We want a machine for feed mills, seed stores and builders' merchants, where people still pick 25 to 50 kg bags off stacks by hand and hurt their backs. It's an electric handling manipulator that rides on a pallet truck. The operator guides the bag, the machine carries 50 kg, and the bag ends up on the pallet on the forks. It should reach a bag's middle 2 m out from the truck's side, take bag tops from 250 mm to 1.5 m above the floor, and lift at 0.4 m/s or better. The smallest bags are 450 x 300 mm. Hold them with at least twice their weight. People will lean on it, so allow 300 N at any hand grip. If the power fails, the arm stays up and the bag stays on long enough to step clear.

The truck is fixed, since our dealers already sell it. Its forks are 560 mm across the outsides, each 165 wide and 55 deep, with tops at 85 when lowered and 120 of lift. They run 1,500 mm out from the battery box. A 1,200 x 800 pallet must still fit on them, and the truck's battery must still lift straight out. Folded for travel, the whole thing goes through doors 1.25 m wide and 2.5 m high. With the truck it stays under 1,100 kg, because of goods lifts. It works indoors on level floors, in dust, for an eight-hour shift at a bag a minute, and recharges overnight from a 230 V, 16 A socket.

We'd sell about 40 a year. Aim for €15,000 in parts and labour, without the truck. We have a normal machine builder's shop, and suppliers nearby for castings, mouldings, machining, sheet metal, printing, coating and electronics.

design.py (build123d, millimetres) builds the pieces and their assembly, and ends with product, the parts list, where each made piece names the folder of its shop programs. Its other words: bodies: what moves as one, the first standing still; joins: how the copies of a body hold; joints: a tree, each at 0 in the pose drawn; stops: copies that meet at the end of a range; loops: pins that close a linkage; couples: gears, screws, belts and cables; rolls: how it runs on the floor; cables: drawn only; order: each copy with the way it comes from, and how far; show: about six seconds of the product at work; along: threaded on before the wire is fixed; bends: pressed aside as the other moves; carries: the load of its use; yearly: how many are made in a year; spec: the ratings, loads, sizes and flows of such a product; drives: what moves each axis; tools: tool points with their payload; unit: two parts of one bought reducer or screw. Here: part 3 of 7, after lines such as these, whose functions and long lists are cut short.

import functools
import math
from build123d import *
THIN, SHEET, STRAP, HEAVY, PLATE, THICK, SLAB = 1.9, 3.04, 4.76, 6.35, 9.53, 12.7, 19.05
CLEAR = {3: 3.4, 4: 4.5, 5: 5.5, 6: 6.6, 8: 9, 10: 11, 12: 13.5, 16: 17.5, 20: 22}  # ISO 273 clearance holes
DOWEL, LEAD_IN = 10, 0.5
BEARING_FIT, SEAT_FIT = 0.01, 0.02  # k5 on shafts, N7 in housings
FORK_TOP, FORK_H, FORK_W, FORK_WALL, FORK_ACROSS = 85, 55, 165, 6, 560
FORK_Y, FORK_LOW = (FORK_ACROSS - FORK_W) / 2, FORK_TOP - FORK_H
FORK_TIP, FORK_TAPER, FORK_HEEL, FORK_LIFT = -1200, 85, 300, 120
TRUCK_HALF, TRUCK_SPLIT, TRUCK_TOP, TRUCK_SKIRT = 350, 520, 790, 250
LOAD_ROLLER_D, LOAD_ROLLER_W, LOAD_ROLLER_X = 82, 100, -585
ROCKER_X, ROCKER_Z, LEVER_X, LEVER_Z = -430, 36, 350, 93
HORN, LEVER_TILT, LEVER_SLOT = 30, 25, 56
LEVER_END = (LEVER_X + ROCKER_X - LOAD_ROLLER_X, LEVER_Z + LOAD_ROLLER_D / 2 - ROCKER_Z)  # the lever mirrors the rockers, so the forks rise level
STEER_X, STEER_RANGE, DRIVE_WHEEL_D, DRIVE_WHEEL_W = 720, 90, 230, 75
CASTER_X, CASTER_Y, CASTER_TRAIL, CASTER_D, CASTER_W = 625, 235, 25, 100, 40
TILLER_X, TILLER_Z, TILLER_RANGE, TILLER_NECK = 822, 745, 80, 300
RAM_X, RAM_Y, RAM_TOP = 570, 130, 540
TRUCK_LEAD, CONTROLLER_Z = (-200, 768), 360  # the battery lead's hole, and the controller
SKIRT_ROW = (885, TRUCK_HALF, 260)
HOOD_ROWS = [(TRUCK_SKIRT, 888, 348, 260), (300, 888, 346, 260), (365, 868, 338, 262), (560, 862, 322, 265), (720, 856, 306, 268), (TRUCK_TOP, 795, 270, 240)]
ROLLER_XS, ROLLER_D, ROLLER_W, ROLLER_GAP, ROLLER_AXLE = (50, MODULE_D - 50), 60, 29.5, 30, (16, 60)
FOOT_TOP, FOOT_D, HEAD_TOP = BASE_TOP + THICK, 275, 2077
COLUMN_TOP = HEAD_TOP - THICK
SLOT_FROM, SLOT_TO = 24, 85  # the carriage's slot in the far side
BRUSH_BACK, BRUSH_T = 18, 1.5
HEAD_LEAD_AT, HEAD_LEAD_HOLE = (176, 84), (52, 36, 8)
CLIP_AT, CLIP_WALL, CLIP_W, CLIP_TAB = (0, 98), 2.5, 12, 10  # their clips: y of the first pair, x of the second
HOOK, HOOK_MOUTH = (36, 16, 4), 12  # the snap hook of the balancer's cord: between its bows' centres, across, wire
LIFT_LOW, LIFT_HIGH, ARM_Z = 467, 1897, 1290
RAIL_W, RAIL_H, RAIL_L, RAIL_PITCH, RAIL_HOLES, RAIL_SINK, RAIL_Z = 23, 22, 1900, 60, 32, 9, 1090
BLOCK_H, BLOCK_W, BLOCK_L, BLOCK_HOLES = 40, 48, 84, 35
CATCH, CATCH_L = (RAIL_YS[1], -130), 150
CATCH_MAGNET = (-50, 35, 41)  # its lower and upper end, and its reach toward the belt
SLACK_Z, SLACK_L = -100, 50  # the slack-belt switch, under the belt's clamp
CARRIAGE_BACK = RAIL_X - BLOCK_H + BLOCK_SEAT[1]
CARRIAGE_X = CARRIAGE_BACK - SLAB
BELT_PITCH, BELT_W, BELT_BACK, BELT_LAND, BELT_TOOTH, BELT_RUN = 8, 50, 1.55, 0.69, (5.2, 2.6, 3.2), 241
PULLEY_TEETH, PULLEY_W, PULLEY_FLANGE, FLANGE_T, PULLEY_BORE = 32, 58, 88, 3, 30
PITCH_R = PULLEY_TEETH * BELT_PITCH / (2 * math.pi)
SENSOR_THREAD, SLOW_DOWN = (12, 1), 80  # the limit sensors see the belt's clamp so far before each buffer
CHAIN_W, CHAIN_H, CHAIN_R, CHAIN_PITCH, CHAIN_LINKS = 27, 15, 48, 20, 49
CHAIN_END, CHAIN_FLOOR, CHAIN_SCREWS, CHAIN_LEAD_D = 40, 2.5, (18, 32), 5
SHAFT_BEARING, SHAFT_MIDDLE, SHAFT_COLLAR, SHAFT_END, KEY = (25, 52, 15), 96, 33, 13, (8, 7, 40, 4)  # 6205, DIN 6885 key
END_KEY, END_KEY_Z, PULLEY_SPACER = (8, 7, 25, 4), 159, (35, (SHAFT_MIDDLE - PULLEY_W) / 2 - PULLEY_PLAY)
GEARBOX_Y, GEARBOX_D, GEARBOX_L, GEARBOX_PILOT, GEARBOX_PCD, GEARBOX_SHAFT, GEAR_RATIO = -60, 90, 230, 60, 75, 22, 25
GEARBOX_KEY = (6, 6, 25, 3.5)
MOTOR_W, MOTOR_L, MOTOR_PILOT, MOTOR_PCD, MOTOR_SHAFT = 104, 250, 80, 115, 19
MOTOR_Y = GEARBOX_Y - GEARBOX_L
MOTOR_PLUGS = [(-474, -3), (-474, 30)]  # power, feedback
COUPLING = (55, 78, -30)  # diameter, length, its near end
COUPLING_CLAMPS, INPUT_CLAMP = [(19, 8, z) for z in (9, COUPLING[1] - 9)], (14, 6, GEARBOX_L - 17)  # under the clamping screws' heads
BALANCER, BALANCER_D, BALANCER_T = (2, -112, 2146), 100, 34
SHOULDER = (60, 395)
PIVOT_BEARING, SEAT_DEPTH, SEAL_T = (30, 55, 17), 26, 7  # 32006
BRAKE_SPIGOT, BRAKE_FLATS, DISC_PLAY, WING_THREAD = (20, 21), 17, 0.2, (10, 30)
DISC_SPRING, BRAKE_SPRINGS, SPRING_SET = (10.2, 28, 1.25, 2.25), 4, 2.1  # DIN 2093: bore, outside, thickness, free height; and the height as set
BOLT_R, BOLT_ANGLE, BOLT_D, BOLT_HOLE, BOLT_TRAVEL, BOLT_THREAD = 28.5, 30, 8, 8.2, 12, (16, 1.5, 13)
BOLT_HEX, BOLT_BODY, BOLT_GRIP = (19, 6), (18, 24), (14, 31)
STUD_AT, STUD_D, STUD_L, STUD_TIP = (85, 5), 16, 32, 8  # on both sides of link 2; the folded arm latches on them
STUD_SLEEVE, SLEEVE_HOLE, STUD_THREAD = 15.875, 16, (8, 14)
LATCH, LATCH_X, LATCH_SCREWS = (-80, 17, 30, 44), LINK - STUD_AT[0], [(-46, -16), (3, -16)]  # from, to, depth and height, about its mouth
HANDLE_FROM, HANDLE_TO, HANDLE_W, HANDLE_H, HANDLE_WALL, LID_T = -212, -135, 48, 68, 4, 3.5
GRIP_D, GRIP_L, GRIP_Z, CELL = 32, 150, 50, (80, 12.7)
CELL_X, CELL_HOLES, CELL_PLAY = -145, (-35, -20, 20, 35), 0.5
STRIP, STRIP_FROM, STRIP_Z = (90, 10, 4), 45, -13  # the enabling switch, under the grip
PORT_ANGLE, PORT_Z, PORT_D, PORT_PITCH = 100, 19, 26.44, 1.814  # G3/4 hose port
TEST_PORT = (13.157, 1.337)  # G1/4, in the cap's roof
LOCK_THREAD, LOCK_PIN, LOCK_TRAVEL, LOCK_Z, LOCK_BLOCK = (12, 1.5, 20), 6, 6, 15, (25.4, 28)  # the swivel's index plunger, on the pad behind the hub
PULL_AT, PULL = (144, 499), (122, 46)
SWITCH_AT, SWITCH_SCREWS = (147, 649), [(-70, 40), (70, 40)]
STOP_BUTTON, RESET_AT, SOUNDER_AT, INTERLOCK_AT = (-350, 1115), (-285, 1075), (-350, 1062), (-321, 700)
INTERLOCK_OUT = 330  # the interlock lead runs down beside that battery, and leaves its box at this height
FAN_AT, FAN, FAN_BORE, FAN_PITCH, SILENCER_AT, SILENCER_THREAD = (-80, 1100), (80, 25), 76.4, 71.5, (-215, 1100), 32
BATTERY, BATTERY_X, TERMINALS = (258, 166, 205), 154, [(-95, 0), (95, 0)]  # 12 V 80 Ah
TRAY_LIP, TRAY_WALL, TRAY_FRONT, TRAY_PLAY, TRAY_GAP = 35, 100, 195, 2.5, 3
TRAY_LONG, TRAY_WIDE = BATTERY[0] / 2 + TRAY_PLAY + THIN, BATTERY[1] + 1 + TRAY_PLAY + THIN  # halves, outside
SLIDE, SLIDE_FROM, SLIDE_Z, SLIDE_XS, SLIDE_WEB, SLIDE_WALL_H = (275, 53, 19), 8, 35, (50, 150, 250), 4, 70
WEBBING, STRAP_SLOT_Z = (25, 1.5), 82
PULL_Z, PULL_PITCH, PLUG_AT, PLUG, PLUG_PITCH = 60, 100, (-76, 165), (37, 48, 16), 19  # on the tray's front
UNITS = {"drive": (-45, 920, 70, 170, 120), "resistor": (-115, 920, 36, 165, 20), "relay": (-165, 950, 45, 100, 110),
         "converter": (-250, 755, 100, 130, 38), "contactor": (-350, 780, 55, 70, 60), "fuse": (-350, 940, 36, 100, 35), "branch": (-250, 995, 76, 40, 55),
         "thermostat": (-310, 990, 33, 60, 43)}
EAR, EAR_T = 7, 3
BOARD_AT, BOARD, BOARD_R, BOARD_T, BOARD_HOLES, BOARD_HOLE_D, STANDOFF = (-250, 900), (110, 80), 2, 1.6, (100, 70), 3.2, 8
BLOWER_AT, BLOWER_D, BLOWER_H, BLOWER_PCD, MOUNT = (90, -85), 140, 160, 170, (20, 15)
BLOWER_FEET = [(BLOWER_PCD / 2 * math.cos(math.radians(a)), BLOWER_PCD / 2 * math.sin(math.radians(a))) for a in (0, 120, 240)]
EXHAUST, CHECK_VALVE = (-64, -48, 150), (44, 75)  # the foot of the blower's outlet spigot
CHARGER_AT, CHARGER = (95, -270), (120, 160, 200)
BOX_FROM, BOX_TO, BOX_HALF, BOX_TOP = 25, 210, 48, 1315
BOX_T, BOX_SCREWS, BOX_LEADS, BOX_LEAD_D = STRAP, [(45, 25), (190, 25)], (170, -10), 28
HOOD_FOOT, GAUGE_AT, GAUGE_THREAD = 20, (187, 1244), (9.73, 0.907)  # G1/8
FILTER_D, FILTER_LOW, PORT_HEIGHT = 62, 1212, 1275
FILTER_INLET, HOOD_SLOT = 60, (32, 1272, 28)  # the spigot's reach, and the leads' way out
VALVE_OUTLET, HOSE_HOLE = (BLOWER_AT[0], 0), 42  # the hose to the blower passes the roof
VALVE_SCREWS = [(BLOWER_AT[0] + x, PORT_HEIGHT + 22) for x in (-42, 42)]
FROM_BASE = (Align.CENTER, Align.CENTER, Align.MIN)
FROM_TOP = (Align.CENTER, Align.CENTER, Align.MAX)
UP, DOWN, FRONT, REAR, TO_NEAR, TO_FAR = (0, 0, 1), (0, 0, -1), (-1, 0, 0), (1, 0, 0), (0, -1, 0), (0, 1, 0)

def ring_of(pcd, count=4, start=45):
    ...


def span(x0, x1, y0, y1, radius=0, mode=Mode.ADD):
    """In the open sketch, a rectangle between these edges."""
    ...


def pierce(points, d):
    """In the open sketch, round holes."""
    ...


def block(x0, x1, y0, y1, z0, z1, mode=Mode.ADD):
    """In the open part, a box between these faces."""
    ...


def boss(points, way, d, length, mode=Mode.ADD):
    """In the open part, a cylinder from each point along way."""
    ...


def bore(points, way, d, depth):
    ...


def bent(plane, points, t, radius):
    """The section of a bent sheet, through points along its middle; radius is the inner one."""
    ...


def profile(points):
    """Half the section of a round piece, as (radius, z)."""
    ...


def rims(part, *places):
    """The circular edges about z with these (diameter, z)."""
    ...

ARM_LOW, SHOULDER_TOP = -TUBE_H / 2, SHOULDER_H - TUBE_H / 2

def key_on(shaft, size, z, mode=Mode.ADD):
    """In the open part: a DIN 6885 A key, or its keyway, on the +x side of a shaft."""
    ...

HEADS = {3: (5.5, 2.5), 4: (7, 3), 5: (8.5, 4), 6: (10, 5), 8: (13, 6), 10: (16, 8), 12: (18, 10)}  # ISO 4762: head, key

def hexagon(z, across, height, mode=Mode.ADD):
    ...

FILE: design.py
@functools.cache
def bush(inner, outer, length):
    """A washer, a bearing ring, or (with no bore) a dowel."""
    with BuildPart() as body:
        Cylinder(outer / 2, length, align=FROM_BASE)
        if inner:
            bore([(0, 0, 0)], UP, inner, length)
        else:
            chamfer(body.edges().filter_by(GeomType.CIRCLE), 0.1 * outer)
    return body.part


@functools.cache
def inner_ring(size):
    inner, outer, width = size
    with BuildPart() as ring:
        add(bush(inner, inner + 0.32 * (outer - inner), width))
        chamfer(rims(ring, (inner, 0), (inner, width)), 0.7)
    return ring.part


@functools.cache
def outer_ring(size):
    """With its balls and seals."""
    inner, outer, width = size
    race, land = inner / 2 + 0.16 * (outer - inner) + 0.05, outer / 2 - 0.14 * (outer - inner)
    with BuildPart() as ring:
        revolve(profile([(race, 0.3), (land, 0.3), (land, 0), (outer / 2, 0), (outer / 2, width), (land, width), (land, width - 0.3), (race, width - 0.3)]), Axis.Z)
        chamfer(rims(ring, (outer, 0), (outer, width)), 0.7)
    return ring.part


@functools.cache
def shoulder_screw(d, length, thread, threaded):
    with BuildPart() as screw:
        Cylinder(d / 2, length, align=FROM_BASE)
        Cylinder(thread / 2, threaded, align=FROM_TOP)
        boss([(0, 0, length)], UP, 1.5 * d + (d < 10), 0.7 * d)
        hexagon(length + 0.7 * d, d / 2, -0.4 * d, Mode.SUBTRACT)
    return screw.part


@functools.cache
def eye_bolt(d, length):
    """DIN 580."""
    with BuildPart() as bolt:
        Cylinder(d / 2, length, align=FROM_TOP)
        Cone(1.25 * d, 0.6 * d, 0.7 * d, align=FROM_BASE)
        with Locations(Location((0, 0, 2.35 * d), (90, 0, 0))):
            Torus(1.75 * d, 0.45 * d)
    return bolt.part


def make_bearing_cup():
    """Its back lies on z = 0."""
    with BuildPart() as cup:
        revolve(profile([(22.4, 0), (26.5, 0), (27.5, 1), (27.5, 13), (26.1, 13)]), Axis.Z)
    return cup.part


def make_bearing_cone():
    """With its rollers and cage; its back lies on z = 17."""
    with BuildPart() as cone:
        revolve(profile([(15, 0), (18.3, 0), (18.3, 1.5), (22.78, 1.5), (26.05, 13), (25.5, 14.5), (21.5, 14.5), (21.5, 17), (15, 17)]), Axis.Z)
    return cone.part


def shaft_seal(shaft, seat):
    """DIN 3760 A; its back lies on z = 0."""
    lip, out = shaft / 2, seat / 2
    with BuildPart() as seal:
        revolve(profile([(lip + 1, 0), (out, 0), (out, SEAL_T), (out - 1.6, SEAL_T), (out - 1.6, 1.8), (lip + 2.8, 1.8), (lip + 2.8, 6), (lip + 1, 6), (lip, 4.5), (lip + 1, 2)]), Axis.Z)
    return seal.part


def make_wing_screw():
    with BuildPart() as screw:
        Cylinder(WING_THREAD[0] / 2, WING_THREAD[1], align=FROM_TOP)
        Cone(10, 8.5, 12, align=FROM_BASE)
        with BuildSketch(Plane.XZ) as wings:
            Polygon((-8, 3), (8, 3), (26, 12), (26, 26), (14, 26), (5, 12), (-5, 12), (-14, 26), (-26, 26), (-26, 12), align=None)
            fillet([v for v in wings.vertices() if v.Y > 20], 4)
        extrude(amount=2.5, both=True)
    return screw.part


def make_disc_spring():
    """Its outer rim lies on z = 0; it is drawn as the wing screw squeezes it."""
    inner, outer, t, free = DISC_SPRING
    bore_r, rim, land = inner / 2, outer / 2, 0.5
    with BuildPart() as spring:
        revolve(profile([(bore_r, SPRING_SET - t), (rim - land, 0), (rim, 0), (rim, t), (bore_r + land, SPRING_SET), (bore_r, SPRING_SET)]), Axis.Z)
    return spring.part


def make_test_plug():
    with BuildPart() as plug:
        Cylinder(TEST_PORT[0] / 2, 8, align=FROM_TOP)
        Cylinder(9, 2, align=FROM_BASE)
        hexagon(2, 17, 6)
    return plug.part


def make_thumb_screw():
    with BuildPart() as screw:
        Cylinder(2.5, 20, align=FROM_TOP)
        Cylinder(5, 8, align=FROM_BASE)
        boss([(0, 0, 8)], UP, 14, 9)
    return screw.part


def make_tapping_screw():
    with BuildPart() as screw:
        Cylinder(1.45, 13, align=FROM_TOP)
        Cylinder(2.8, 2.2, align=FROM_BASE)
        fillet(screw.edges().sort_by(Axis.Z)[-1], 1)
    return screw.part


def make_circlip():
    with BuildPart() as clip:
        with BuildSketch():
            with Locations((0, 0.7)):
                Circle(17.1)
            span(-6.5, 6.5, -19, -14, 1.5)
            pierce([(0, 0)], 28.6)
            span(-2, 2, -22, 0, mode=Mode.SUBTRACT)
        extrude(amount=1.5)
    return clip.part


def parallel_key(shaft, size):
    with BuildPart() as key:
        key_on(shaft, size, 0)
    return key.part


def make_weld_stud():
    with BuildPart() as stud:
        Cylinder(3.25, 1, align=FROM_BASE)
        Cylinder(2.5, 12, align=FROM_BASE)
    return stud.part


def cable_bush(hole, length):
    """Its flange lies on z = 0."""
    with BuildPart() as body:
        Cylinder(hole / 2 + 4, 2, align=FROM_BASE)
        Cylinder(hole / 2, length, align=FROM_TOP)
        bore([(0, 0, 2)], DOWN, hole - 4, length + 2)
    return body.part


def make_head_bush():
    """Long enough for the leads to turn down through it at three diameters."""
    length, width, r = HEAD_LEAD_HOLE
    with BuildPart() as body:
        for grow, height in ((0, -THICK), (3, 1)):
            with BuildSketch():
                RectangleRounded(length + 2 * grow, width + 2 * grow, r + grow)
            extrude(amount=height)
        with BuildSketch(Plane.XY.offset(1)):
            RectangleRounded(length - 4, width - 4, r - 2)
        extrude(amount=-THICK - 1, mode=Mode.SUBTRACT)
    return body.part


def p_clip(d):
    """Rubber-lined; its screw stands at the origin, and the lead runs along y."""
    x, r = d / 2 + CLIP_TAB, d / 2 + CLIP_WALL
    with BuildPart() as clip:
        with BuildSketch(Plane.XZ):
            span(-6, x, 0, 1.6)
            with Locations((x, r)):
                Circle(r)
            pierce([(x, r)], d + 0.1)
        extrude(amount=CLIP_W / 2, both=True)
        bore([(0, 0, 0)], UP, CLEAR[5], 1.6)
    return clip.part


def make_diamond_pin():
    """Relieved where it stands in the column's foot, so it locates across the line of the dowels only."""
    with BuildPart() as pin:
        Cylinder((DOWEL + SEAT_FIT) / 2, 12, align=FROM_BASE)  # its shank is n6
        boss([(0, 0, 12)], UP, DOWEL, 12)
        chamfer(rims(pin, (DOWEL + SEAT_FIT, 0), (DOWEL, 24)), LEAD_IN)
        with BuildSketch(Plane.XY.offset(12)):
            Circle(DOWEL)
            Polygon((0, 6.5), (-4, 0), (0, -6.5), (4, 0), align=None, mode=Mode.SUBTRACT)
        extrude(amount=12, mode=Mode.SUBTRACT)
    return pin.part


def make_roller_axle():
    """The thread in its outer end is for drawing it out."""
    d, length = ROLLER_AXLE
    with BuildPart() as axle:
        add(bush(0, d, length))
        bore([(0, 0, length)], DOWN, 8, 16)
    return axle.part


def make_snap_hook():
    """Its mouth begins at the lower bow; the wire gate that closes it is among the cables."""
    length, width, wire = HOOK
    with BuildPart() as hook:
        with BuildSketch(Plane.XZ):
            SlotCenterToCenter(length, width + wire, rotation=90)
            SlotCenterToCenter(length, width - wire, rotation=90, mode=Mode.SUBTRACT)
        extrude(amount=wire / 2, both=True)
        fillet(hook.faces().filter_by(Axis.Y).edges(), 0.45 * wire)
        block(0, width, -wire, wire, -length / 2, HOOK_MOUTH - length / 2, Mode.SUBTRACT)
    return hook.part


def make_plunger_body():
    d, pitch, length = LOCK_THREAD
    with BuildPart() as body:
        Cylinder(d / 2, length, align=FROM_TOP)
        chamfer(rims(body, (d, -length)), 0.6 * pitch)
        hexagon(0, 14, 7)
        bore([(0, 0, 7)], DOWN, LOCK_PIN + 0.06, length + 7)
    return body.part


def make_plunger_pin():
    """With its knob, and drawn with the pin out."""
    r, tip = LOCK_PIN / 2, -LOCK_THREAD[2] - LOCK_TRAVEL
    with BuildPart() as pin:
        revolve(profile([(0, tip), (r - 0.5, tip), (r, tip + 0.5), (r, 7.3), (7.75, 7.3), (7.75, 14), (12.5, 21), (12.5, 26), (7, 31.3), (0, 31.3)]), Axis.Z)
    return pin.part


def make_travel_lock_body():
    """With its spring and its sensor."""
    d, pitch, length = BOLT_THREAD
    with BuildPart() as body:
        Cylinder(d / 2, length, align=FROM_TOP)
        chamfer(rims(body, (d, -length)), 0.6 * pitch)
        hexagon(0, *BOLT_HEX)
        Cylinder(BOLT_BODY[0] / 2, BOLT_BODY[1], align=FROM_BASE)
        bore([(0, 0, -length)], UP, BOLT_D + 0.06, length + BOLT_BODY[1])
    return body.part


def make_travel_lock_pin():
    """With its grip, and drawn pulled up to its rest position."""
    tip, neck = -BOLT_THREAD[2], BOLT_BODY[1] + BOLT_TRAVEL
    with BuildPart() as pin:
        boss([(0, 0, tip)], UP, BOLT_D, neck - tip)
        boss([(0, 0, neck)], UP, *BOLT_GRIP)
        chamfer(rims(pin, (BOLT_D, tip)), 1)
        fillet(rims(pin, (BOLT_GRIP[0], neck + BOLT_GRIP[1])), 3)
    return pin.part


def make_chain_end():
    """The energy chain's end link; its floor lies on z = 0, and the chain leaves toward -y."""
    wall = 3.5
    with BuildPart() as link:
        block(-CHAIN_W / 2, CHAIN_W / 2, 0, CHAIN_END, 0, CHAIN_H)
        block(wall - CHAIN_W / 2, CHAIN_W / 2 - wall, 0, CHAIN_END, CHAIN_FLOOR, CHAIN_H, Mode.SUBTRACT)
        block(-CHAIN_W / 2, CHAIN_W / 2, 0, 10, CHAIN_H - 2, CHAIN_H)  # cross bar
        bore([(0, y, 0) for y in CHAIN_SCREWS], UP, CLEAR[4], CHAIN_FLOOR)
    return link.part


def slide_section(points):
    """Along x; y runs from the slide's wall toward the tray."""
    with BuildPart() as member:
        with BuildSketch(Plane.YZ):
            Polygon(*points, *[(y, -z) for y, z in points[::-1]], align=None)
        extrude(amount=SLIDE[0])
    return member.part


def make_slide_outer():
    """With its middle member and balls; it is drawn locked in"""
    length, height, thick = SLIDE
    with BuildPart() as member:
        add(slide_section([(0, height / 2), (16, height / 2), (16, 12), (13, 12), (13, 15.5), (SLIDE_WEB, 15.5), (SLIDE_WEB, 1)]))
        bore([(x - SLIDE_FROM, 0, 0) for x in SLIDE_XS], TO_FAR, CLEAR[5], SLIDE_WEB)
    return member.part


def make_slide_inner():
    length, height, thick = SLIDE
    with BuildPart() as member:
        add(slide_section([(7.5, 15.47), (12.97, 15.47), (12.97, 11.8), (thick, 11.8)]))
        bore([(x - SLIDE_FROM, thick, 0) for x in SLIDE_XS], TO_NEAR, 4, thick)
    return member.part


def make_tray_handle():
    """Folded down against the tray's front."""
    with BuildPart() as handle:
        with BuildSketch():
            span(-PULL_PITCH / 2 - 10, PULL_PITCH / 2 + 10, -45, 10, 10)
            span(-PULL_PITCH / 2 + 2, PULL_PITCH / 2 - 2, -33, -8, 5, Mode.SUBTRACT)
        extrude(amount=14)
        block(-PULL_PITCH, PULL_PITCH, -45, -12, 0, 4, Mode.SUBTRACT)  # the bail lies clear, so a fingertip lifts it
        bore([(s * PULL_PITCH / 2, 0, 0) for s in (-1, 1)], UP, 4, 9)
    return handle.part


def make_battery_strap():
    """Its hooks hang in the slots of the tray's walls."""
    width, t = WEBBING
    out, inner, hook, top = TRAY_WIDE + t / 2 + 0.1, TRAY_WIDE - THIN - t / 2 - 0.1, STRAP_SLOT_Z + 2 - t / 2, THIN + BATTERY[2] + t / 2
    half = [(inner, hook + 10), (inner, hook), (out, hook), (out, TRAY_WALL + 5), (BATTERY[1] + 1 + t, top)]
    with BuildPart() as strap:
        extrude(bent(Plane.YZ, half + [(-y, z) for y, z in half[::-1]], t, 0.1), width / 2, both=True)
        block(-width / 2 - 3, width / 2 + 3, 40, 75, top - t / 2, top + 7)  # cam buckle
    return strap.part


def slot_brush(back, tip, *parted):
    """Closes half of the carriage's slot; parted: where the carriage holds the bristles aside, as x, x, z, z."""
    with BuildPart() as brush:
        with BuildSketch():
            span(back, tip, FOOT_TOP + 2, COLUMN_TOP - 2)
            for x0, x1, z0, z1 in parted:
                span(x0 - 1, x1 + 1, ARM_Z + z0 - 1, ARM_Z + z1 + 1, mode=Mode.SUBTRACT)
        extrude(amount=BRUSH_T)
    return brush.part


def make_front_brush():
    return slot_brush(SLOT_FROM - BRUSH_BACK, CARRIAGE_X - 1, *[(SHOULDER[0] - 30, CARRIAGE_X, z, z + THICK) for z in (ARM_LOW - THICK, SHOULDER_TOP)])


def make_rear_brush():
    return slot_brush(SLOT_TO + BRUSH_BACK, CARRIAGE_X, (CARRIAGE_X, CARRIAGE_BACK, ARM_LOW - 40, SHOULDER_TOP + THICK))


@functools.cache
def rubber_mount(d, height, thread, stud, tapped):
    with BuildPart() as mount:
        Cylinder(d / 2, height, align=FROM_BASE)
        Cylinder(thread / 2, stud, align=FROM_TOP)
        if tapped:
            bore([(0, 0, height)], DOWN, thread, tapped)
    return mount.part


@functools.cache
def cable_gland():
    with BuildPart() as gland:
        Cylinder(8, 8, align=FROM_TOP)
        hexagon(0, 20, 5)
        revolve(profile([(0, 5), (9.5, 5), (9.5, 19), (7, 24), (0, 24)]), Axis.Z)
        bore([(0, 0, -8)], UP, 10, 32)
    return gland.part


def make_gland_nut():
    with BuildPart() as body:
        hexagon(0, 20, 4)
        bore([(0, 0, 0)], UP, 16, 4)
    return body.part


def make_hose_tail():
    with BuildPart() as tail:
        Cylinder(PORT_D / 2, 14, align=FROM_TOP)
        hexagon(0, 32, 8)
        revolve(profile([(0, 8), (12.4, 8), *[(r, z) for k in range(3) for r, z in ((12.4, 14 + 9 * k), (13.4, 14 + 9 * k))], (12.4, 41), (0, 41)]), Axis.Z)
        bore([(0, 0, -14)], UP, 20, 55)
    return tail.part


def make_standoff():
    with BuildPart() as standoff:
        hexagon(0, 5.5, STANDOFF)
        Cylinder(1.5, 5, align=FROM_TOP)
        bore([(0, 0, STANDOFF)], DOWN, 3, 6)
    return standoff.part


# ---------------------------------------------------------------- bought units of the lift

def rail_section(length, play):
    wide, waist = RAIL_W / 2 + play, 8.3 + play
    with BuildPart() as bar:
        with BuildSketch(Plane.YZ):
            Polygon((0, -play), (wide, -play), (wide, 10), (waist, 12.8), (waist, 15), (wide, 17.6), (wide, RAIL_H + play), (0, RAIL_H + play), align=None)
            mirror(about=Plane.YZ)
        extrude(amount=length / 2, both=True)
    return bar.part


def make_rail():
    with BuildPart() as rail:
        add(rail_section(RAIL_L, 0))
        with Locations((0, 0, RAIL_H)):
            with GridLocations(RAIL_PITCH, 1, RAIL_HOLES, 1):
                CounterBoreHole(3.5, 5.5, RAIL_SINK)
    return rail.part


def runner(length, body):
    with BuildPart() as unit:
        block(-body / 2, body / 2, -BLOCK_W / 2, BLOCK_W / 2, 5.5, BLOCK_H)
        block(-length / 2, length / 2, 1 - BLOCK_W / 2, BLOCK_W / 2 - 1, 5.5, BLOCK_H - 2)  # end caps and wipers
        add(rail_section(length, 0.15), mode=Mode.SUBTRACT)
        bore([(u * BLOCK_HOLES / 2, v * BLOCK_HOLES / 2, BLOCK_H) for u in (-1, 1) for v in (-1, 1)], DOWN, 6, 8)
    return unit.part


def make_rail_block():
    return runner(BLOCK_L, 58)


def make_fall_catch():
    """Springs wedge it on the rail unless its magnet holds it open."""
    with BuildPart() as catch:
        add(runner(CATCH_L, CATCH_L - 16))
        block(*CATCH_MAGNET[:2], -BLOCK_W / 2 - CATCH_MAGNET[2], -BLOCK_W / 2, 6, BLOCK_H - 3)  # magnet and spring pack
    return catch.part

@functools.cache
def roller_switch():
    """From its roller's crown; the plunger is drawn pressed in, by the taut belt or the seated anchor"""
    with BuildPart() as switch:
        with Locations(Location((0, 0, -4), (90, 0, 0))):
            Cylinder(4, 4)
        boss([(0, 0, -4)], DOWN, 8, 6)
        boss([(0, 0, -10)], DOWN, SENSOR_THREAD[0], SLACK_L - 10)
    return switch.part


def belt_point(s, out):
    """The point s along the belt, down the front run from the pulley's axis, and out from its pitch line."""
    run, arc, r = BELT_RUN * BELT_PITCH, math.pi * PITCH_R, PITCH_R + out
    s %= 2 * (run + arc)
    if s < run:
        return (-r, -s)
    if s < run + arc:
        return (-r * math.cos((s - run) / PITCH_R), -run - r * math.sin((s - run) / PITCH_R))
    if s < 2 * run + arc:
        return (r, s - 2 * run - arc)
    return (r * math.cos((s - 2 * run - arc) / PITCH_R), r * math.sin((s - 2 * run - arc) / PITCH_R))


def make_belt():
    root, tip, depth = BELT_TOOTH
    tooth = [(-root / 2, 0), (-tip / 2, depth), (tip / 2, depth), (root / 2, 0)]
    run = BELT_RUN * BELT_PITCH
    teeth = Wire.make_polygon([belt_point(k * BELT_PITCH + s, -BELT_LAND - deep) for k in range(2 * BELT_RUN + PULLEY_TEETH) for s, deep in tooth])
    with BuildSketch() as back:
        with Locations((0, -run / 2)):
            SlotCenterToCenter(run, 2 * (PITCH_R + BELT_BACK), rotation=90)
    with BuildPart() as belt:
        extrude(Face(back.wire(), [teeth]), BELT_W, dir=UP, clean=False)
    return belt.part


def make_pulley():
    root, tip, depth = BELT_TOOTH
    r = PITCH_R - BELT_LAND - 0.04
    with BuildPart() as pulley:
        with BuildSketch():
            Circle(r)
            with PolarLocations(r, PULLEY_TEETH):
                Polygon((1, root / 2 + 0.5), (-depth - 0.2, tip / 2 + 0.1), (-depth - 0.2, -tip / 2 - 0.1), (1, -root / 2 - 0.5), align=None, mode=Mode.SUBTRACT)
        extrude(amount=PULLEY_W / 2, both=True)
        boss([(0, 0, -PULLEY_W / 2), (0, 0, PULLEY_W / 2 - FLANGE_T)], UP, PULLEY_FLANGE, FLANGE_T)
        Cylinder(PULLEY_BORE / 2, PULLEY_W, mode=Mode.SUBTRACT)
        chamfer(rims(pulley, (PULLEY_BORE, PULLEY_W / 2), (PULLEY_BORE, -PULLEY_W / 2)), LEAD_IN)
        block(0, PULLEY_BORE / 2 + 3.3, -KEY[0] / 2, KEY[0] / 2, -PULLEY_W, PULLEY_W, Mode.SUBTRACT)
    return pulley.part


def clamping_slit(seat, d, length):
    """In the open part: a slit toward +x, and the holes of the screw that draws it shut."""
    x, y, z = seat
    block(0, 40, -0.75, 0.75, z - length / 2, z + length / 2, Mode.SUBTRACT)
    bore([seat], TO_FAR, HEADS[d][0] + 0.5, 30)
    bore([seat], TO_NEAR, CLEAR[d], y)
    bore([seat], TO_NEAR, d, 40)


def make_coupling():
    d, length, near = COUPLING
    with BuildPart() as coupling:
        Cylinder(d / 2, length, align=FROM_BASE)
        revolve(profile([(d / 2 - 2, length / 2 - 8), (d, length / 2 - 8), (d, length / 2 + 8), (d / 2 - 2, length / 2 + 8)]), Axis.Z, mode=Mode.SUBTRACT)
        bore([(0, 0, 0)], UP, GEARBOX_SHAFT, length / 2 - 2)
        bore([(0, 0, length)], DOWN, SHAFT_BEARING[0], length / 2 - 2)
        block(0, -GEARBOX_SHAFT / 2 - 2.8, -GEARBOX_KEY[0] / 2, GEARBOX_KEY[0] / 2, 0, length / 2 - 2, Mode.SUBTRACT)
        block(0, -SHAFT_BEARING[0] / 2 - 3.3, -END_KEY[0] / 2, END_KEY[0] / 2, length / 2 + 2, length, Mode.SUBTRACT)
        for seat in COUPLING_CLAMPS:
            clamping_slit(seat, 6, length / 2 + 4)
    return coupling.part


# Gearbox and motor lie along z from their output faces.

def make_gearbox_housing():
    with BuildPart() as housing:
        Cylinder(GEARBOX_D / 2, GEARBOX_L, align=FROM_BASE)
        Cylinder(GEARBOX_PILOT / 2, 4, align=FROM_TOP)
        for z in (108, 150):  # seams of the stages
            revolve(profile([(GEARBOX_D / 2 - 2, z), (GEARBOX_D, z), (GEARBOX_D, z + 8), (GEARBOX_D / 2 - 2, z + 8)]), Axis.Z, mode=Mode.SUBTRACT)
        with BuildSketch(Plane.XY.offset(GEARBOX_L)):
            RectangleRounded(MOTOR_W, MOTOR_W, 8)
            pierce(ring_of(MOTOR_PCD), CLEAR[6])
        extrude(amount=-30)
        revolve(profile([(0, -4), (15.05, -4), (15.05, 40), (34, 40), (34, 175), (22, 175), (22, GEARBOX_L - 4), (MOTOR_PILOT / 2, GEARBOX_L - 4), (MOTOR_PILOT / 2, GEARBOX_L), (0, GEARBOX_L)]), Axis.Z, mode=Mode.SUBTRACT)
        bore([(x, y, 0) for x, y in ring_of(GEARBOX_PCD)], UP, 6, 14)
        bore([INPUT_CLAMP], TO_FAR, 10, MOTOR_W)  # reaches the clamping screw
    return housing.part


def make_gearbox_output():
    """Keyed shaft and planet carriers."""
    with BuildPart() as output:
        revolve(profile([(0, -65), (GEARBOX_SHAFT / 2, -65), (GEARBOX_SHAFT / 2, -4), (15, -4), (15, 40.1), (33, 40.1), (33, 150), (7.5, 150), (7.5, 120), (0, 120)]), Axis.Z)
        key_on(GEARBOX_SHAFT, GEARBOX_KEY, -48)
    return output.part


def make_gearbox_input():
    """Sun pinion and clamping hub."""
    with BuildPart() as sun:
        revolve(profile([(0, 120.5), (7, 120.5), (7, 168), (26, 168), (26, 174.9), (21.95, 174.9), (21.95, GEARBOX_L - 8), (MOTOR_SHAFT / 2, GEARBOX_L - 8), (MOTOR_SHAFT / 2, GEARBOX_L - 42), (0, GEARBOX_L - 42)]), Axis.Z)
        clamping_slit(INPUT_CLAMP, 5, 50)
    return sun.part


def make_motor_case():
    """With stator, brake and encoder."""
    with BuildPart() as case:
        with BuildSketch():
            RectangleRounded(MOTOR_W, MOTOR_W, 12)
        extrude(amount=MOTOR_L)
        fillet(case.faces().sort_by(Axis.Z)[-1].edges(), 4)
        for z in (16, 150, 205):  # seams of flange, brake and encoder cover
            with BuildSketch(Plane.XY.offset(z)):
                Rectangle(2 * MOTOR_W, 2 * MOTOR_W)
                RectangleRounded(MOTOR_W - 2, MOTOR_W - 2, 11, mode=Mode.SUBTRACT)
            extrude(amount=1.5, mode=Mode.SUBTRACT)
        with BuildSketch(Plane.XY.offset(MOTOR_L)):  # seam of the end lid
            RectangleRounded(MOTOR_W - 14, MOTOR_W - 14, 7)
            RectangleRounded(MOTOR_W - 17, MOTOR_W - 17, 5.5, mode=Mode.SUBTRACT)
        extrude(amount=-1, mode=Mode.SUBTRACT)
        Cylinder(MOTOR_PILOT / 2, 3, align=FROM_TOP)
        for (y, z), d in zip(MOTOR_PLUGS, (22, 17)):  # angled sockets
            boss([(-MOTOR_W / 2, z, MOTOR_Y - y + 16)], FRONT, d, 12)
            boss([(-MOTOR_W / 2 - 12, z, MOTOR_Y - y + 28)], DOWN, d + 1, 34)
        revolve(profile([(0, -3), (10.05, -3), (10.05, 25), (26, 25), (26, 145), (10.05, 145), (10.05, 168), (34, 168), (34, 176), (10.05, 176), (10.05, 215), (20, 215), (20, 235), (0, 235)]), Axis.Z, mode=Mode.SUBTRACT)
        bore([(x, y, 0) for x, y in ring_of(MOTOR_PCD)], UP, 6, 14)
    return case.part


def make_motor_rotor():
    """With brake disc and encoder disc."""
    with BuildPart() as rotor:
        revolve(profile([(0, -40), (MOTOR_SHAFT / 2, -40), (MOTOR_SHAFT / 2, -3), (10, -3), (10, 25.1), (25.4, 25.1), (25.4, 144.9), (10, 144.9), (10, 168.3), (33, 168.3), (33, 175.7), (10, 175.7),
                         (10, 222), (18, 222), (18, 226), (0, 226)]), Axis.Z)
    return rotor.part


@functools.cache
def barrel_sensor():
    with BuildPart() as sensor:
        Cylinder(6, 32, align=FROM_TOP)
        boss([(0, 0, -32)], DOWN, 9, 4)
    return sensor.part


def make_balancer():
    r, t = BALANCER_D / 2, BALANCER_T
    with BuildPart() as reel:
        revolve(profile([(0, 0), (r - 4, 0), (r, 4), (r, t - 8), (r - 8, t), (14, t), (14, t - 3), (6, t - 3), (6, t + 2), (0, t + 2)]), Axis.Z)
        boss([(0, 4 - r, t / 2)], TO_NEAR, 16, 14)  # cord guide
        boss([(0, r - 4, t / 2)], TO_FAR, 12, 7)
        bore([(0, v, 0) for v in (-12, 12)], UP, 5, 10)
    return reel.part


def make_arm_latch():
    """About its mouth, on the link's side; y is up on link 3. The bolt that shuts behind the stud's head is inside."""
    start, end, depth, height = LATCH
    r = STUD_D / 2 + 1.5
    with BuildPart() as latch:
        block(start, end, -height / 2, height / 2, 0, depth)
        fillet(latch.faces().sort_by(Axis.Z)[-1].edges().filter_by(Axis.Y), 3)
        with BuildSketch(Plane.XZ):
            Polygon((-r, 0), (r, 0), (r + 4, depth), (-r - 20, depth), align=None)
        extrude(amount=r, both=True, mode=Mode.SUBTRACT)
        bore([(x, y, 0) for x, y in LATCH_SCREWS], UP, 5, 14)
    return latch.part


def make_latch_stud():
    r, (d, length) = STUD_D / 2, STUD_THREAD
    with BuildPart() as stud:
        revolve(profile([(0, -length), (d / 2, -length), (d / 2, 0), (5, 0), (5, STUD_L - 10), (r, STUD_L - 10), (r, STUD_L), (0, STUD_L)]), Axis.Z)
        hexagon(0, 13, 8)
    return stud.part


def make_stud_tip():
    with BuildPart() as tip:
        Cylinder(STUD_D / 2, STUD_TIP, align=FROM_BASE)
        fillet(tip.edges().sort_by(Axis.Z)[-1], 4)
    return tip.part


# ---------------------------------------------------------------- bought electrics and vacuum parts

def make_load_cell():
    length, side = CELL
    with BuildPart() as cell:
        Box(length, side, side)
        bore([(x, -side / 2, 0) for x in (-4, 4)], TO_FAR, 10, side)
        bore([(x, 0, side / 2) for x in CELL_HOLES], DOWN, 4, side)
    return cell.part


def panel_part(face, rise, hole, panel, body, depth):
    """A round control that is clamped in one panel hole; z = 0 is the panel's outside."""
    with BuildPart() as part:
        Cylinder(face / 2, rise, align=FROM_BASE)
        fillet(part.edges().sort_by(Axis.Z)[-1], min(rise / 2, 3))
        Cylinder(hole / 2, depth, align=FROM_TOP)
        if body:
            boss([(0, 0, -panel)], DOWN, body, depth - panel)
    return part.part


@functools.cache
def push_button():
    return panel_part(22, 3, 19, LID_T, 0, 28)


def make_handle_stop():
    with BuildPart() as button:
        add(panel_part(20, 5, 16, LID_T, 0, 28))
        Cylinder(6, 13, align=FROM_BASE)
        boss([(0, 0, 13)], UP, 30, 14)
        fillet(button.edges().sort_by(Axis.Z)[-1], 6)
    return button.part


def make_enabling_strip():
    with BuildPart() as strip:
        Box(*STRIP, align=(Align.MIN, Align.CENTER, Align.MAX))
        fillet(strip.faces().sort_by(Axis.Z)[0].edges(), 1.5)
    return strip.part


def make_sounder():
    return panel_part(30, 18, 22.3, THIN, 0, 40)


def make_gauge():
    """Its thread's shoulder lies on z = 0; the pointer is drawn at rest"""
    with BuildPart() as gauge:
        Cylinder(GAUGE_THREAD[0] / 2, 8, align=FROM_TOP)
        boss([(0, 0, -8)], DOWN, 4, 2)
        hexagon(0, 14, 8)
        boss([(0, 0, 8)], UP, 39, 26)
        bore([(0, 0, 34)], DOWN, 35, 2)
        with Locations(Location((0, 0, 32), (0, 0, 225))):
            block(-3, 14, -0.6, 0.6, 0, 1)
        with BuildSketch(Plane.XY.offset(32)):
            with PolarLocations(15, 11, start_angle=-45, angular_range=270, endpoint=True):
                Rectangle(3, 0.6)
        extrude(amount=-0.3, mode=Mode.SUBTRACT)
    return gauge.part


def make_fan():
    """Its outlet face lies on z = 0; the rotor is drawn fast to the struts"""
    side, depth = FAN
    with BuildPart() as fan:
        with BuildSketch():
            RectangleRounded(side, side, 4)
            pierce([(0, 0)], FAN_BORE)
            with GridLocations(FAN_PITCH, FAN_PITCH, 2, 2):
                Circle(2, mode=Mode.SUBTRACT)
        extrude(amount=depth)
        Cylinder(17.5, depth - 2, align=FROM_BASE)
        with PolarLocations(0, 2, angular_range=180):
            Box(FAN_BORE + 1, 3, 3, align=FROM_BASE)
        with Locations(*[Rot(0, 0, 360 * k / 7) * Pos(26, 0, 14) * Rot(50, 0, 0) for k in range(7)]):
            Box(20, 18, 1.2)
    return fan.part


def make_silencer():
    """Lies inside the cabinet; only its thread passes the rear panel. The exhaust hose goes on its spigot."""
    with BuildPart() as body:
        revolve(profile([(10, -88), (13, -88), (13, -60), (25, -60), (25, 0), (SILENCER_THREAD / 2, 0), (SILENCER_THREAD / 2, 8), (10, 8)]), Axis.Z)
    return body.part


def make_check_valve():
    """Its socket goes on the blower's inlet; the poppet is not drawn"""
    d, length = CHECK_VALVE
    with BuildPart() as valve:
        revolve(profile([(13, -25), (17, -25), (17, 0), (d / 2, 4), (d / 2, length - 30), (13, length - 25), (13, length), (10, length), (10, 0), (13, 0)]), Axis.Z)
    return valve.part


def battery_plug(tongue):
    """Half of a plug pair, about the fixed half's screws; the loose half lies below it."""
    width, length, thick = PLUG
    mate = (3 - width / 2, width / 2 - 3, -length / 2, 15 - length / 2, 3, thick - 3)
    with BuildPart() as half:
        if tongue:
            block(-width / 2, width / 2, 15 - 1.5 * length, -length / 2, 0, thick)
            block(*mate)
        else:
            Box(*PLUG, align=FROM_BASE)
            block(*mate, Mode.SUBTRACT)
            bore([(s * PLUG_PITCH / 2, 0, 0) for s in (-1, 1)], UP, 4, 9)
    return half.part


def make_charging_inlet():
    return panel_part(40, 10, 24, THIN, 0, 36)


def make_stop_button():
    with BuildPart() as button:
        add(panel_part(29.5, 20, 22.3, THIN, 0, 45))
        boss([(0, 0, 20)], UP, 40, 19)
        fillet(button.edges().sort_by(Axis.Z)[-1], 8)
    return button.part


@functools.cache
def ring_nut(thread):
    return bush(thread, thread + 7, 5)


def make_main_switch():
    with BuildPart() as switch:
        with BuildSketch(Plane.XY.offset(-THIN)):
            span(-78, 78, 30, 50, 4)
            span(-34, 34, -30, 40, 4)
            pierce(SWITCH_SCREWS, 5)
        extrude(amount=-8)
        block(-28, 28, -26, 26, -THIN, -42)
        boss([(x, 0, -42) for x in (-14, 14)], DOWN, 10, 8)
        boss([(0, 0, -THIN)], UP, 22, 14)
    return switch.part


def make_switch_knob():
    with BuildPart() as knob:
        Cylinder(25, 10, align=FROM_BASE)
        block(-6, 6, -23, 23, 0, 24)
        fillet(knob.faces().sort_by(Axis.Z)[-1].edges(), 3)
        bore([(0, 0, 0)], UP, 22, 14 - THIN - 1)
    return knob.part


def make_recessed_pull():
    wall = PULL[1] / 2 - 4
    with BuildPart() as pull:
        with BuildSketch():
            RectangleRounded(*PULL, 4)
        extrude(amount=2.5)
        with BuildSketch():
            RectangleRounded(PULL[0] - 8, PULL[1] - 8, 3)
        extrude(amount=-22)
        with BuildSketch(Plane.YZ):  # snap barbs
            Polygon((-wall - 0.7, -THIN), (-wall, -9), (wall, -9), (wall + 0.7, -THIN), align=None)
        extrude(amount=20, both=True)
        with BuildSketch(Plane.XY.offset(2.5)):
            RectangleRounded(PULL[0] - 13, PULL[1] - 13, 3)
        extrude(amount=-22, mode=Mode.SUBTRACT)
    return pull.part


def make_battery():
    length, width, height = BATTERY
    with BuildPart() as battery:
        with BuildSketch():
            RectangleRounded(length - 3, width - 3, 5)
        extrude(amount=height)
        with BuildSketch(Plane.XY.offset(height)):
            RectangleRounded(length, width, 6)
        extrude(amount=-22)
        boss([(x, y, height) for x, y in TERMINALS], UP, 18, 14)
        block(-55, 55, -30, 30, height - 20, height, Mode.SUBTRACT)
        block(-55, 55, -8, 8, height - 6, height)  # carrying handle, folded flush
    return battery.part


def eared_unit(width, height, depth, fins):
    """A cased unit with an ear above and below; fins is the number of cooling grooves in its face."""
    with BuildPart() as unit:
        Box(width, height, depth, align=FROM_BASE)
        with BuildSketch():
            RectangleRounded(min(width, 30), height + 4 * EAR, 3)
            pierce([(0, s * (height / 2 + EAR)) for s in (-1, 1)], CLEAR[4])
        extrude(amount=EAR_T)
        if fins:
            with Locations((0, 0, depth)):
                with GridLocations(width / (fins + 1), 1, fins, 1):
                    Box(width / (fins + 1) / 2, 0.6 * height, 8, mode=Mode.SUBTRACT)
        for s in (-1, 1):  # terminal rows
            block(4 - width / 2, width / 2 - 4, s * (height / 2 - 3), s * (height / 2 - 13), depth, depth + 8)
    return unit.part


def gear_unit(name, fins=0):
    return eared_unit(*UNITS[name][2:], fins)


def make_charger():
    return eared_unit(CHARGER[1], CHARGER[0], CHARGER[2], 9)


def make_blower():
    r = BLOWER_D / 2
    with BuildPart() as blower:
        revolve(profile([(0, 0), (42, 0), (42, 70), (r - 8, 76), (r, 84), (r, BLOWER_H - 14), (r - 14, BLOWER_H), (13, BLOWER_H), (13, BLOWER_H + 30), (10, BLOWER_H + 30), (10, BLOWER_H - 30), (0, BLOWER_H - 30)]), Axis.Z)
        with BuildSketch():
            with PolarLocations(BLOWER_PCD / 4, 3):
                SlotCenterToCenter(BLOWER_PCD / 2, 22)
            pierce(BLOWER_FEET, CLEAR[6])
        extrude(amount=5)
        x, y, z = EXHAUST  # the outlet turns up, to the silencer's hose
        boss([(0, y, 105)], FRONT, 34, -x)
        boss([(x, y, 86)], UP, 36, z - 86)
        boss([(x, y, z)], UP, 26, 30)
        bore([(x, y, 105)], UP, 20, z)
    return blower.part


def make_filter():
    """About its axis, at the ports' height. The arm's hose comes to its spigot from -x, so valve, switch and gauge get clean air;
    its outlet passes the bracket into the valve. The element is not drawn"""
    wall, r, low = -BOX_HALF - BLOWER_AT[1], FILTER_D / 2, FILTER_LOW - PORT_HEIGHT
    with BuildPart() as bowl:
        revolve(profile([(0, low), (r - 6, low), (r, low + 6), (r, 28), (0, 28)]), Axis.Z)
        boss([(0, 0, 0)], TO_FAR, 34, wall)
        boss([(0, wall, 0)], TO_FAR, PORT_D, 16)
        boss([(0, 0, 0)], FRONT, 26, FILTER_INLET)
        bore([(0, 0, low + 6)], UP, FILTER_D - 6, 19 - low)
        bore([(0, 0, 0)], TO_FAR, 20, wall + 16)
        bore([(0, 0, 0)], FRONT, 20, FILTER_INLET)
    return bowl.part


def make_filter_lid():
    with BuildPart() as lid:
        Cylinder(FILTER_D / 2 + 1, 10, align=FROM_BASE)
        chamfer(lid.edges().sort_by(Axis.Z)[-1], 2)
    return lid.part


def make_release_valve():
    """From its mounting face along +y, with coil and vacuum switch; the hose to the blower leaves downward."""
    outlet = VALVE_OUTLET[1] + BOX_HALF - BOX_T
    with BuildPart() as valve:
        block(-30, 34, 0, 68, -24, 30)
        block(-50, 50, 0, 10, 14, 30)
        boss([(34, 45, 0)], REAR, 38, 42)  # coil
        block(-58, -30, 12, 36, -24, 10)  # vacuum switch, on the pad's side of the seat
        boss([(0, outlet, -24)], DOWN, 25, 28)
        bore([(0, 0, 0)], TO_FAR, PORT_D, 15)
        bore([(0, 0, 0)], TO_FAR, 20, 55)
        bore([(0, outlet, 0)], DOWN, 20, 52)
        bore([(x - BLOWER_AT[0], 0, z - PORT_HEIGHT) for x, z in VALVE_SCREWS], TO_FAR, 5, 10)
    return valve.part


# ---------------------------------------------------------------- the pallet truck, bought whole

def side_view(y):
    """The x-z plane at y; it extrudes toward -y."""
    return Plane.XZ.offset(-y)


def truck_fork():
    half, nose = FORK_W / 2, FORK_TIP + FORK_TAPER
    with BuildPart() as fork:
        with BuildSketch(Plane.XY.offset(FORK_LOW)) as plan:
            Polygon((FORK_HEEL + 8, -half), (FORK_HEEL + 8, half), (nose, half), (FORK_TIP, 26), (FORK_TIP, -26), (nose, -half), align=None)
            fillet([v for v in plan.vertices() if v.X < 0], 22)
        extrude(amount=FORK_H)
        fillet([e for e in fork.faces().sort_by(Axis.Z)[-1].edges() if e.center().X < FORK_HEEL], 7)
        with BuildSketch(side_view(half)):  # the tip rises to enter a pallet
            Polygon((FORK_TIP - 1, FORK_LOW - 1), (nose, FORK_LOW - 1), (FORK_TIP - 1, FORK_LOW + 26), align=None)
        extrude(amount=FORK_W, mode=Mode.SUBTRACT)
        with BuildSketch(side_view(half)):  # cheeks beside the rocker
            Polygon((-680, FORK_LOW), (-640, 12), (-440, 12), (-386, FORK_LOW), align=None)
        extrude(amount=FORK_W)
        block(nose + 20, FORK_HEEL + 8, FORK_WALL - half, half - FORK_WALL, 0, FORK_TOP - FORK_WALL, Mode.SUBTRACT)
        with BuildSketch(Plane.XY.offset(FORK_TOP)):
            span(LOAD_ROLLER_X - 68, LOAD_ROLLER_X + 75, -58, 58, 18)
        extrude(amount=-FORK_WALL, mode=Mode.SUBTRACT)
        boss([(ROCKER_X, -half - 2, ROCKER_Z)], TO_FAR, 20, FORK_W + 4)
        bore([(ROCKER_X + 15, s * 60, FORK_TOP) for s in (-1, 1)], DOWN, 14, FORK_WALL)  # a grease gun reaches the rocker's pin
    return fork.part


def make_truck_frame():
    """Forks and battery box."""
    inner = TRUCK_HALF - 15
    with BuildPart() as frame:
        with BuildSketch(Plane.XY.offset(185)):
            span(FORK_HEEL, TRUCK_SPLIT, -inner, inner)
        extrude(amount=TRUCK_TOP - 185)
        block(FORK_HEEL + 8, TRUCK_SPLIT - 8, 8 - inner, inner - 8, 193, TRUCK_TOP, Mode.SUBTRACT)
        bore([(TRUCK_SPLIT, *TRUCK_LEAD)], FRONT, 36, 8)
        bore([(FORK_HEEL, *INTERLOCK_AT), (TRUCK_SPLIT - 8, INTERLOCK_AT[0], INTERLOCK_OUT)], REAR, 11, 8)  # drilled for the interlock lead
        block(FORK_HEEL, FORK_HEEL + 8, -inner, inner, FORK_TOP - FORK_WALL, 185)
        for y in (-inner, TRUCK_HALF):
            with BuildSketch(side_view(y)) as cheek:
                Polygon((FORK_HEEL, 78), (365, 78), (465, 97), (468, 300), (TRUCK_SPLIT, TRUCK_TOP), (FORK_HEEL, TRUCK_TOP), align=None)
                fillet([v for v in cheek.vertices() if 320 < v.X < 500], 30)
            extrude(amount=15)
        with Locations((0, -FORK_Y, 0), (0, FORK_Y, 0)):
            add(truck_fork())
        boss([(LEVER_X, -inner, LEVER_Z)], TO_FAR, 20, 2 * inner)
        block(TRUCK_SPLIT, RAM_X + 25, -RAM_Y - 25, RAM_Y + 25, RAM_TOP, RAM_TOP + 20)  # the ram's yoke
        boss([(RAM_X, -RAM_Y, RAM_TOP)], DOWN, 30, 360)  # guide rod, with a collar at its foot
        boss([(RAM_X, -RAM_Y, RAM_TOP - 150), (RAM_X, -RAM_Y, RAM_TOP - 360)], DOWN, 44, 10)
    return frame.part


def make_truck_battery():
    with BuildPart() as battery:
        block(FORK_HEEL + 12, TRUCK_SPLIT - 12, -312, 312, 193, 740)
        boss([(410, y, 740) for y in range(-275, 276, 50)], UP, 26, 14)
    return battery.part


def make_truck_lid():
    with BuildPart() as lid:
        block(FORK_HEEL, TRUCK_SPLIT, -TRUCK_HALF, TRUCK_HALF, TRUCK_TOP, TRUCK_TOP + 26)
        fillet(lid.faces().sort_by(Axis.Z)[-1].edges(), 20)
        block(FORK_HEEL + 20, TRUCK_SPLIT - 20, 20 - TRUCK_HALF, TRUCK_HALF - 20, TRUCK_TOP, TRUCK_TOP + 20, Mode.SUBTRACT)
    return lid.part


def drive_end(z, rear, half, radius, wall=0):
    """A section of the truck's drive end; less a wall, it is open to the front."""
    with BuildSketch(Plane.XY.offset(z)) as section:
        span(TRUCK_SPLIT + 5 - wall, rear - wall, wall - half, half - wall)
        fillet(section.vertices().group_by(Axis.X)[-1], radius - wall)
    return section.sketch


def make_truck_chassis():
    """Skirt, caster seats, steering bridge and the tongue that works the lift lever."""
    x, z = LEVER_END
    with BuildPart() as chassis:
        extrude(drive_end(52, *SKIRT_ROW), TRUCK_SKIRT - 52)
        extrude(drive_end(52, *SKIRT_ROW, 8), TRUCK_SKIRT - 52, mode=Mode.SUBTRACT)
        block(TRUCK_SPLIT + 5, TRUCK_SPLIT + 17, 4 - TRUCK_HALF, TRUCK_HALF - 4, 125, 215)
        for s in (-1, 1):
            block(TRUCK_SPLIT + 5, CASTER_X + 40, s * (CASTER_Y - 45), s * (TRUCK_HALF - 6), 125, 145)
            block(STEER_X - 50, STEER_X + 50, s * 150, s * 162, 125, 270)
            block(CASTER_X, STEER_X, s * 150, s * (CASTER_Y - 40), 125, 145)
        bore([(CASTER_X, s * CASTER_Y, 125) for s in (-1, 1)], UP, 30.1, 20)
        block(STEER_X - 105, STEER_X + 105, -162, 162, 250, 270)
        bore([(STEER_X, 0, 250)], UP, 130.1, 20)
        with BuildSketch(Plane.XY.offset(250)):  # the steering stop runs in this
            with Locations((STEER_X, 0)):
                SlotArc(CenterArc((0, 0), 85, 180 - STEER_RANGE, 2 * STEER_RANGE, mode=Mode.PRIVATE), 14)
        extrude(amount=20, mode=Mode.SUBTRACT)
        block(TRUCK_SPLIT + 5, RAM_X + 35, RAM_Y - 35, RAM_Y + 35, 200, 215)  # the ram's seat
        block(TRUCK_SPLIT + 5, TRUCK_SPLIT + 17, -RAM_Y - 35, RAM_Y + 35, 215, RAM_TOP - 160)
        block(TRUCK_SPLIT + 5, RAM_X + 28, -RAM_Y - 28, 28 - RAM_Y, RAM_TOP - 360 + FORK_LIFT, RAM_TOP - 160)  # the guide
        bore([(RAM_X, -RAM_Y, 300)], UP, 30.1, 200)
        for y in (-12.5, 27.5):
            with BuildSketch(side_view(y)):
                span(x - LEVER_SLOT - 20, TRUCK_SPLIT + 17, z - 22, z + 32, 3)
                with Locations((x + 1 - LEVER_SLOT / 2, z)):
                    SlotCenterToCenter(LEVER_SLOT, 20.1, mode=Mode.SUBTRACT)
            extrude(amount=15)
    return chassis.part


@functools.cache
def truck_shell():
    """Cowl and hood as one skin, with the bowl in which the tiller swings."""
    with BuildPart() as shell:
        loft([drive_end(*row) for row in HOOD_ROWS], ruled=True)
        bore([(STEER_X, 0, 690)], UP, 330, 200)
        with BuildPart(mode=Mode.SUBTRACT):
            loft([drive_end(min(z, TRUCK_TOP - 5), *row, 5) for z, *row in HOOD_ROWS], ruled=True)
            bore([(STEER_X, 0, 685)], UP, 340, 200)
        bore([(STEER_X, 0, 680)], UP, 96, 20)
    return shell.part


def hood_side():
    with BuildSketch(side_view(TRUCK_HALF + 10)) as rear:
        Polygon((700, 200), (950, 200), (950, 850), (590, 850), (590, TRUCK_TOP - 8), (672, 715), align=None)
    return rear.sketch


def make_truck_cowl():
    with BuildPart() as cowl:
        add(truck_shell())
        extrude(hood_side(), 2 * TRUCK_HALF + 20, mode=Mode.SUBTRACT)
    return cowl.part


def make_truck_hood():
    with BuildPart() as hood:
        add(truck_shell())
        extrude(hood_side(), 2 * TRUCK_HALF + 20, mode=Mode.INTERSECT)
    return hood.part


def make_truck_drive_unit():
    """Gearbox, motor, brake and steering head, about the steering axis."""
    x, r = TILLER_X - STEER_X, DRIVE_WHEEL_D / 2
    with BuildPart() as unit:
        revolve(profile([(0, 238), (95, 238), (95, 249.9), (65, 249.9), (65, 270.1), (76, 270.1), (76, 520), (58, 520), (58, 570), (30, 570), (30, 700), (0, 700)]), Axis.Z)
        with BuildSketch(side_view(DRIVE_WHEEL_W / 2 + 50)):
            Polygon((-60, 240), (-72, r), (72, r), (60, 240), align=None)
            with Locations((0, r)):
                Circle(72)
        extrude(amount=49.5)
        boss([(0, DRIVE_WHEEL_W / 2 + 1, r)], TO_NEAR, 40, DRIVE_WHEEL_W + 2)
        boss([(0, -DRIVE_WHEEL_W / 2 - 0.5, r)], TO_NEAR, 60, 5)
        boss([(-85, 0, 249)], UP, 14, 20)
        with BuildPart() as dome:
            boss([(-8, 0, 696)], UP, 150, 140)
            fillet(dome.edges().sort_by(Axis.Z)[-1], 45)
        with BuildSketch(side_view(38)):
            with Locations((x / 2, TILLER_Z)):
                SlotCenterToCenter(x, 70)
        extrude(amount=76)
        block(x - 34, x + 40, -25.2, 25.2, 700, 840, Mode.SUBTRACT)
        boss([(x, -38, TILLER_Z)], TO_FAR, 16, 76)
        with BuildSketch(side_view(38)):  # the tiller's stop runs in this
            with Locations((x, TILLER_Z)):
                SlotArc(Edge.make_circle(20, start_angle=180 - TILLER_RANGE, end_angle=180), 8)
        extrude(amount=76, mode=Mode.SUBTRACT)
    return unit.part


def wheel(d, width, axle):
    with BuildPart() as body:
        Cylinder(d / 2, width)
        fillet(body.edges().filter_by(GeomType.CIRCLE), width / 14)
        Cylinder(axle / 2 + 0.05, width, mode=Mode.SUBTRACT)
    return body.part


def make_truck_drive_wheel():
    return wheel(DRIVE_WHEEL_D, DRIVE_WHEEL_W, 40)


def make_truck_caster_wheel():
    return wheel(CASTER_D, CASTER_W, 14)


def make_truck_load_roller():
    return wheel(LOAD_ROLLER_D, LOAD_ROLLER_W, 20)


def make_truck_caster_fork():
    half = CASTER_W / 2 + 0.5
    with BuildPart() as fork:
        with BuildSketch(side_view(half + 5)):
            Polygon((-30, 112), (CASTER_TRAIL - 14, 36), (CASTER_TRAIL + 14, 36), (34, 112), align=None)
        extrude(amount=2 * half + 10)
        block(-60, 90, -half, half, 0, 105, Mode.SUBTRACT)
        boss([(CASTER_TRAIL, -half, CASTER_D / 2)], TO_FAR, 14, 2 * half)
        revolve(profile([(0, 110), (36, 110), (36, 124.9), (15, 124.9), (15, 145.1), (22, 145.1), (22, 152), (0, 152)]), Axis.Z)
    return fork.part


def make_truck_tiller():
    """About its hinge, with the loop handle."""
    lean = -16
    bow = [(115, 28), (218, 85), (180, 140)]
    hand = [(48, 58), (116, 62), (184, 94), (162, 118), (48, 143)]
    with BuildPart() as tiller:
        for z, x, deep, wide in ((0, 0, 52, 50), (TILLER_NECK - 20, lean, 34, 42), (TILLER_NECK + 40, lean + 4, 44, 150)):
            with BuildSketch(Plane.XY.offset(z)):
                with Locations((x, 0)):
                    RectangleRounded(deep, wide, 12)
        loft(ruled=True)
        boss([(0, -25, 0)], TO_FAR, 60, 50)
        bore([(0, -25, 0)], TO_FAR, 16.1, 50)
        boss([(-20, -36, 0)], TO_FAR, 8, 72)
        with BuildPart() as handle:
            with BuildSketch(Plane.YZ.offset(lean + 4).shift_origin((lean + 4, 0, TILLER_NECK))) as loop:
                Polygon((0, 0), *bow, (0, 182), *[(-y, z) for y, z in bow[::-1]], align=None)
                fillet(loop.vertices(), 36)
                with BuildSketch(mode=Mode.SUBTRACT) as openings:
                    Polygon(*hand, align=None)
                    fillet(openings.vertices(), 16)
                    mirror(about=Plane.YZ)
            extrude(amount=14, both=True)
            fillet(handle.faces().filter_by(Axis.X).edges(), 10)
    return tiller.part


def make_truck_tiller_head():
    """Key pad and the two thumb throttles."""
    with BuildPart() as head:
        block(-38, 30, -42, 42, TILLER_NECK + 70, TILLER_NECK + 188)
        fillet(head.edges(), 14)
        boss([(-4, -72, TILLER_NECK + 160)], TO_FAR, 58, 144)
        add(make_truck_tiller(), mode=Mode.SUBTRACT)
    return head.part


def make_truck_belly_switch():
    with BuildPart() as pad:
        block(-30, 34, -52, 52, TILLER_NECK + 189, TILLER_NECK + 212)
        fillet(pad.faces().sort_by(Axis.Z)[-1].edges() + pad.edges().filter_by(Axis.Z), 16)
    return pad.part


def make_truck_ram():
    with BuildPart() as barrel:
        Cylinder(30, 290, align=FROM_BASE)
        bore([(0, 0, 290)], DOWN, 36.1, 270)
    return barrel.part


def make_truck_ram_rod():
    return bush(0, 36, RAM_TOP - 236)
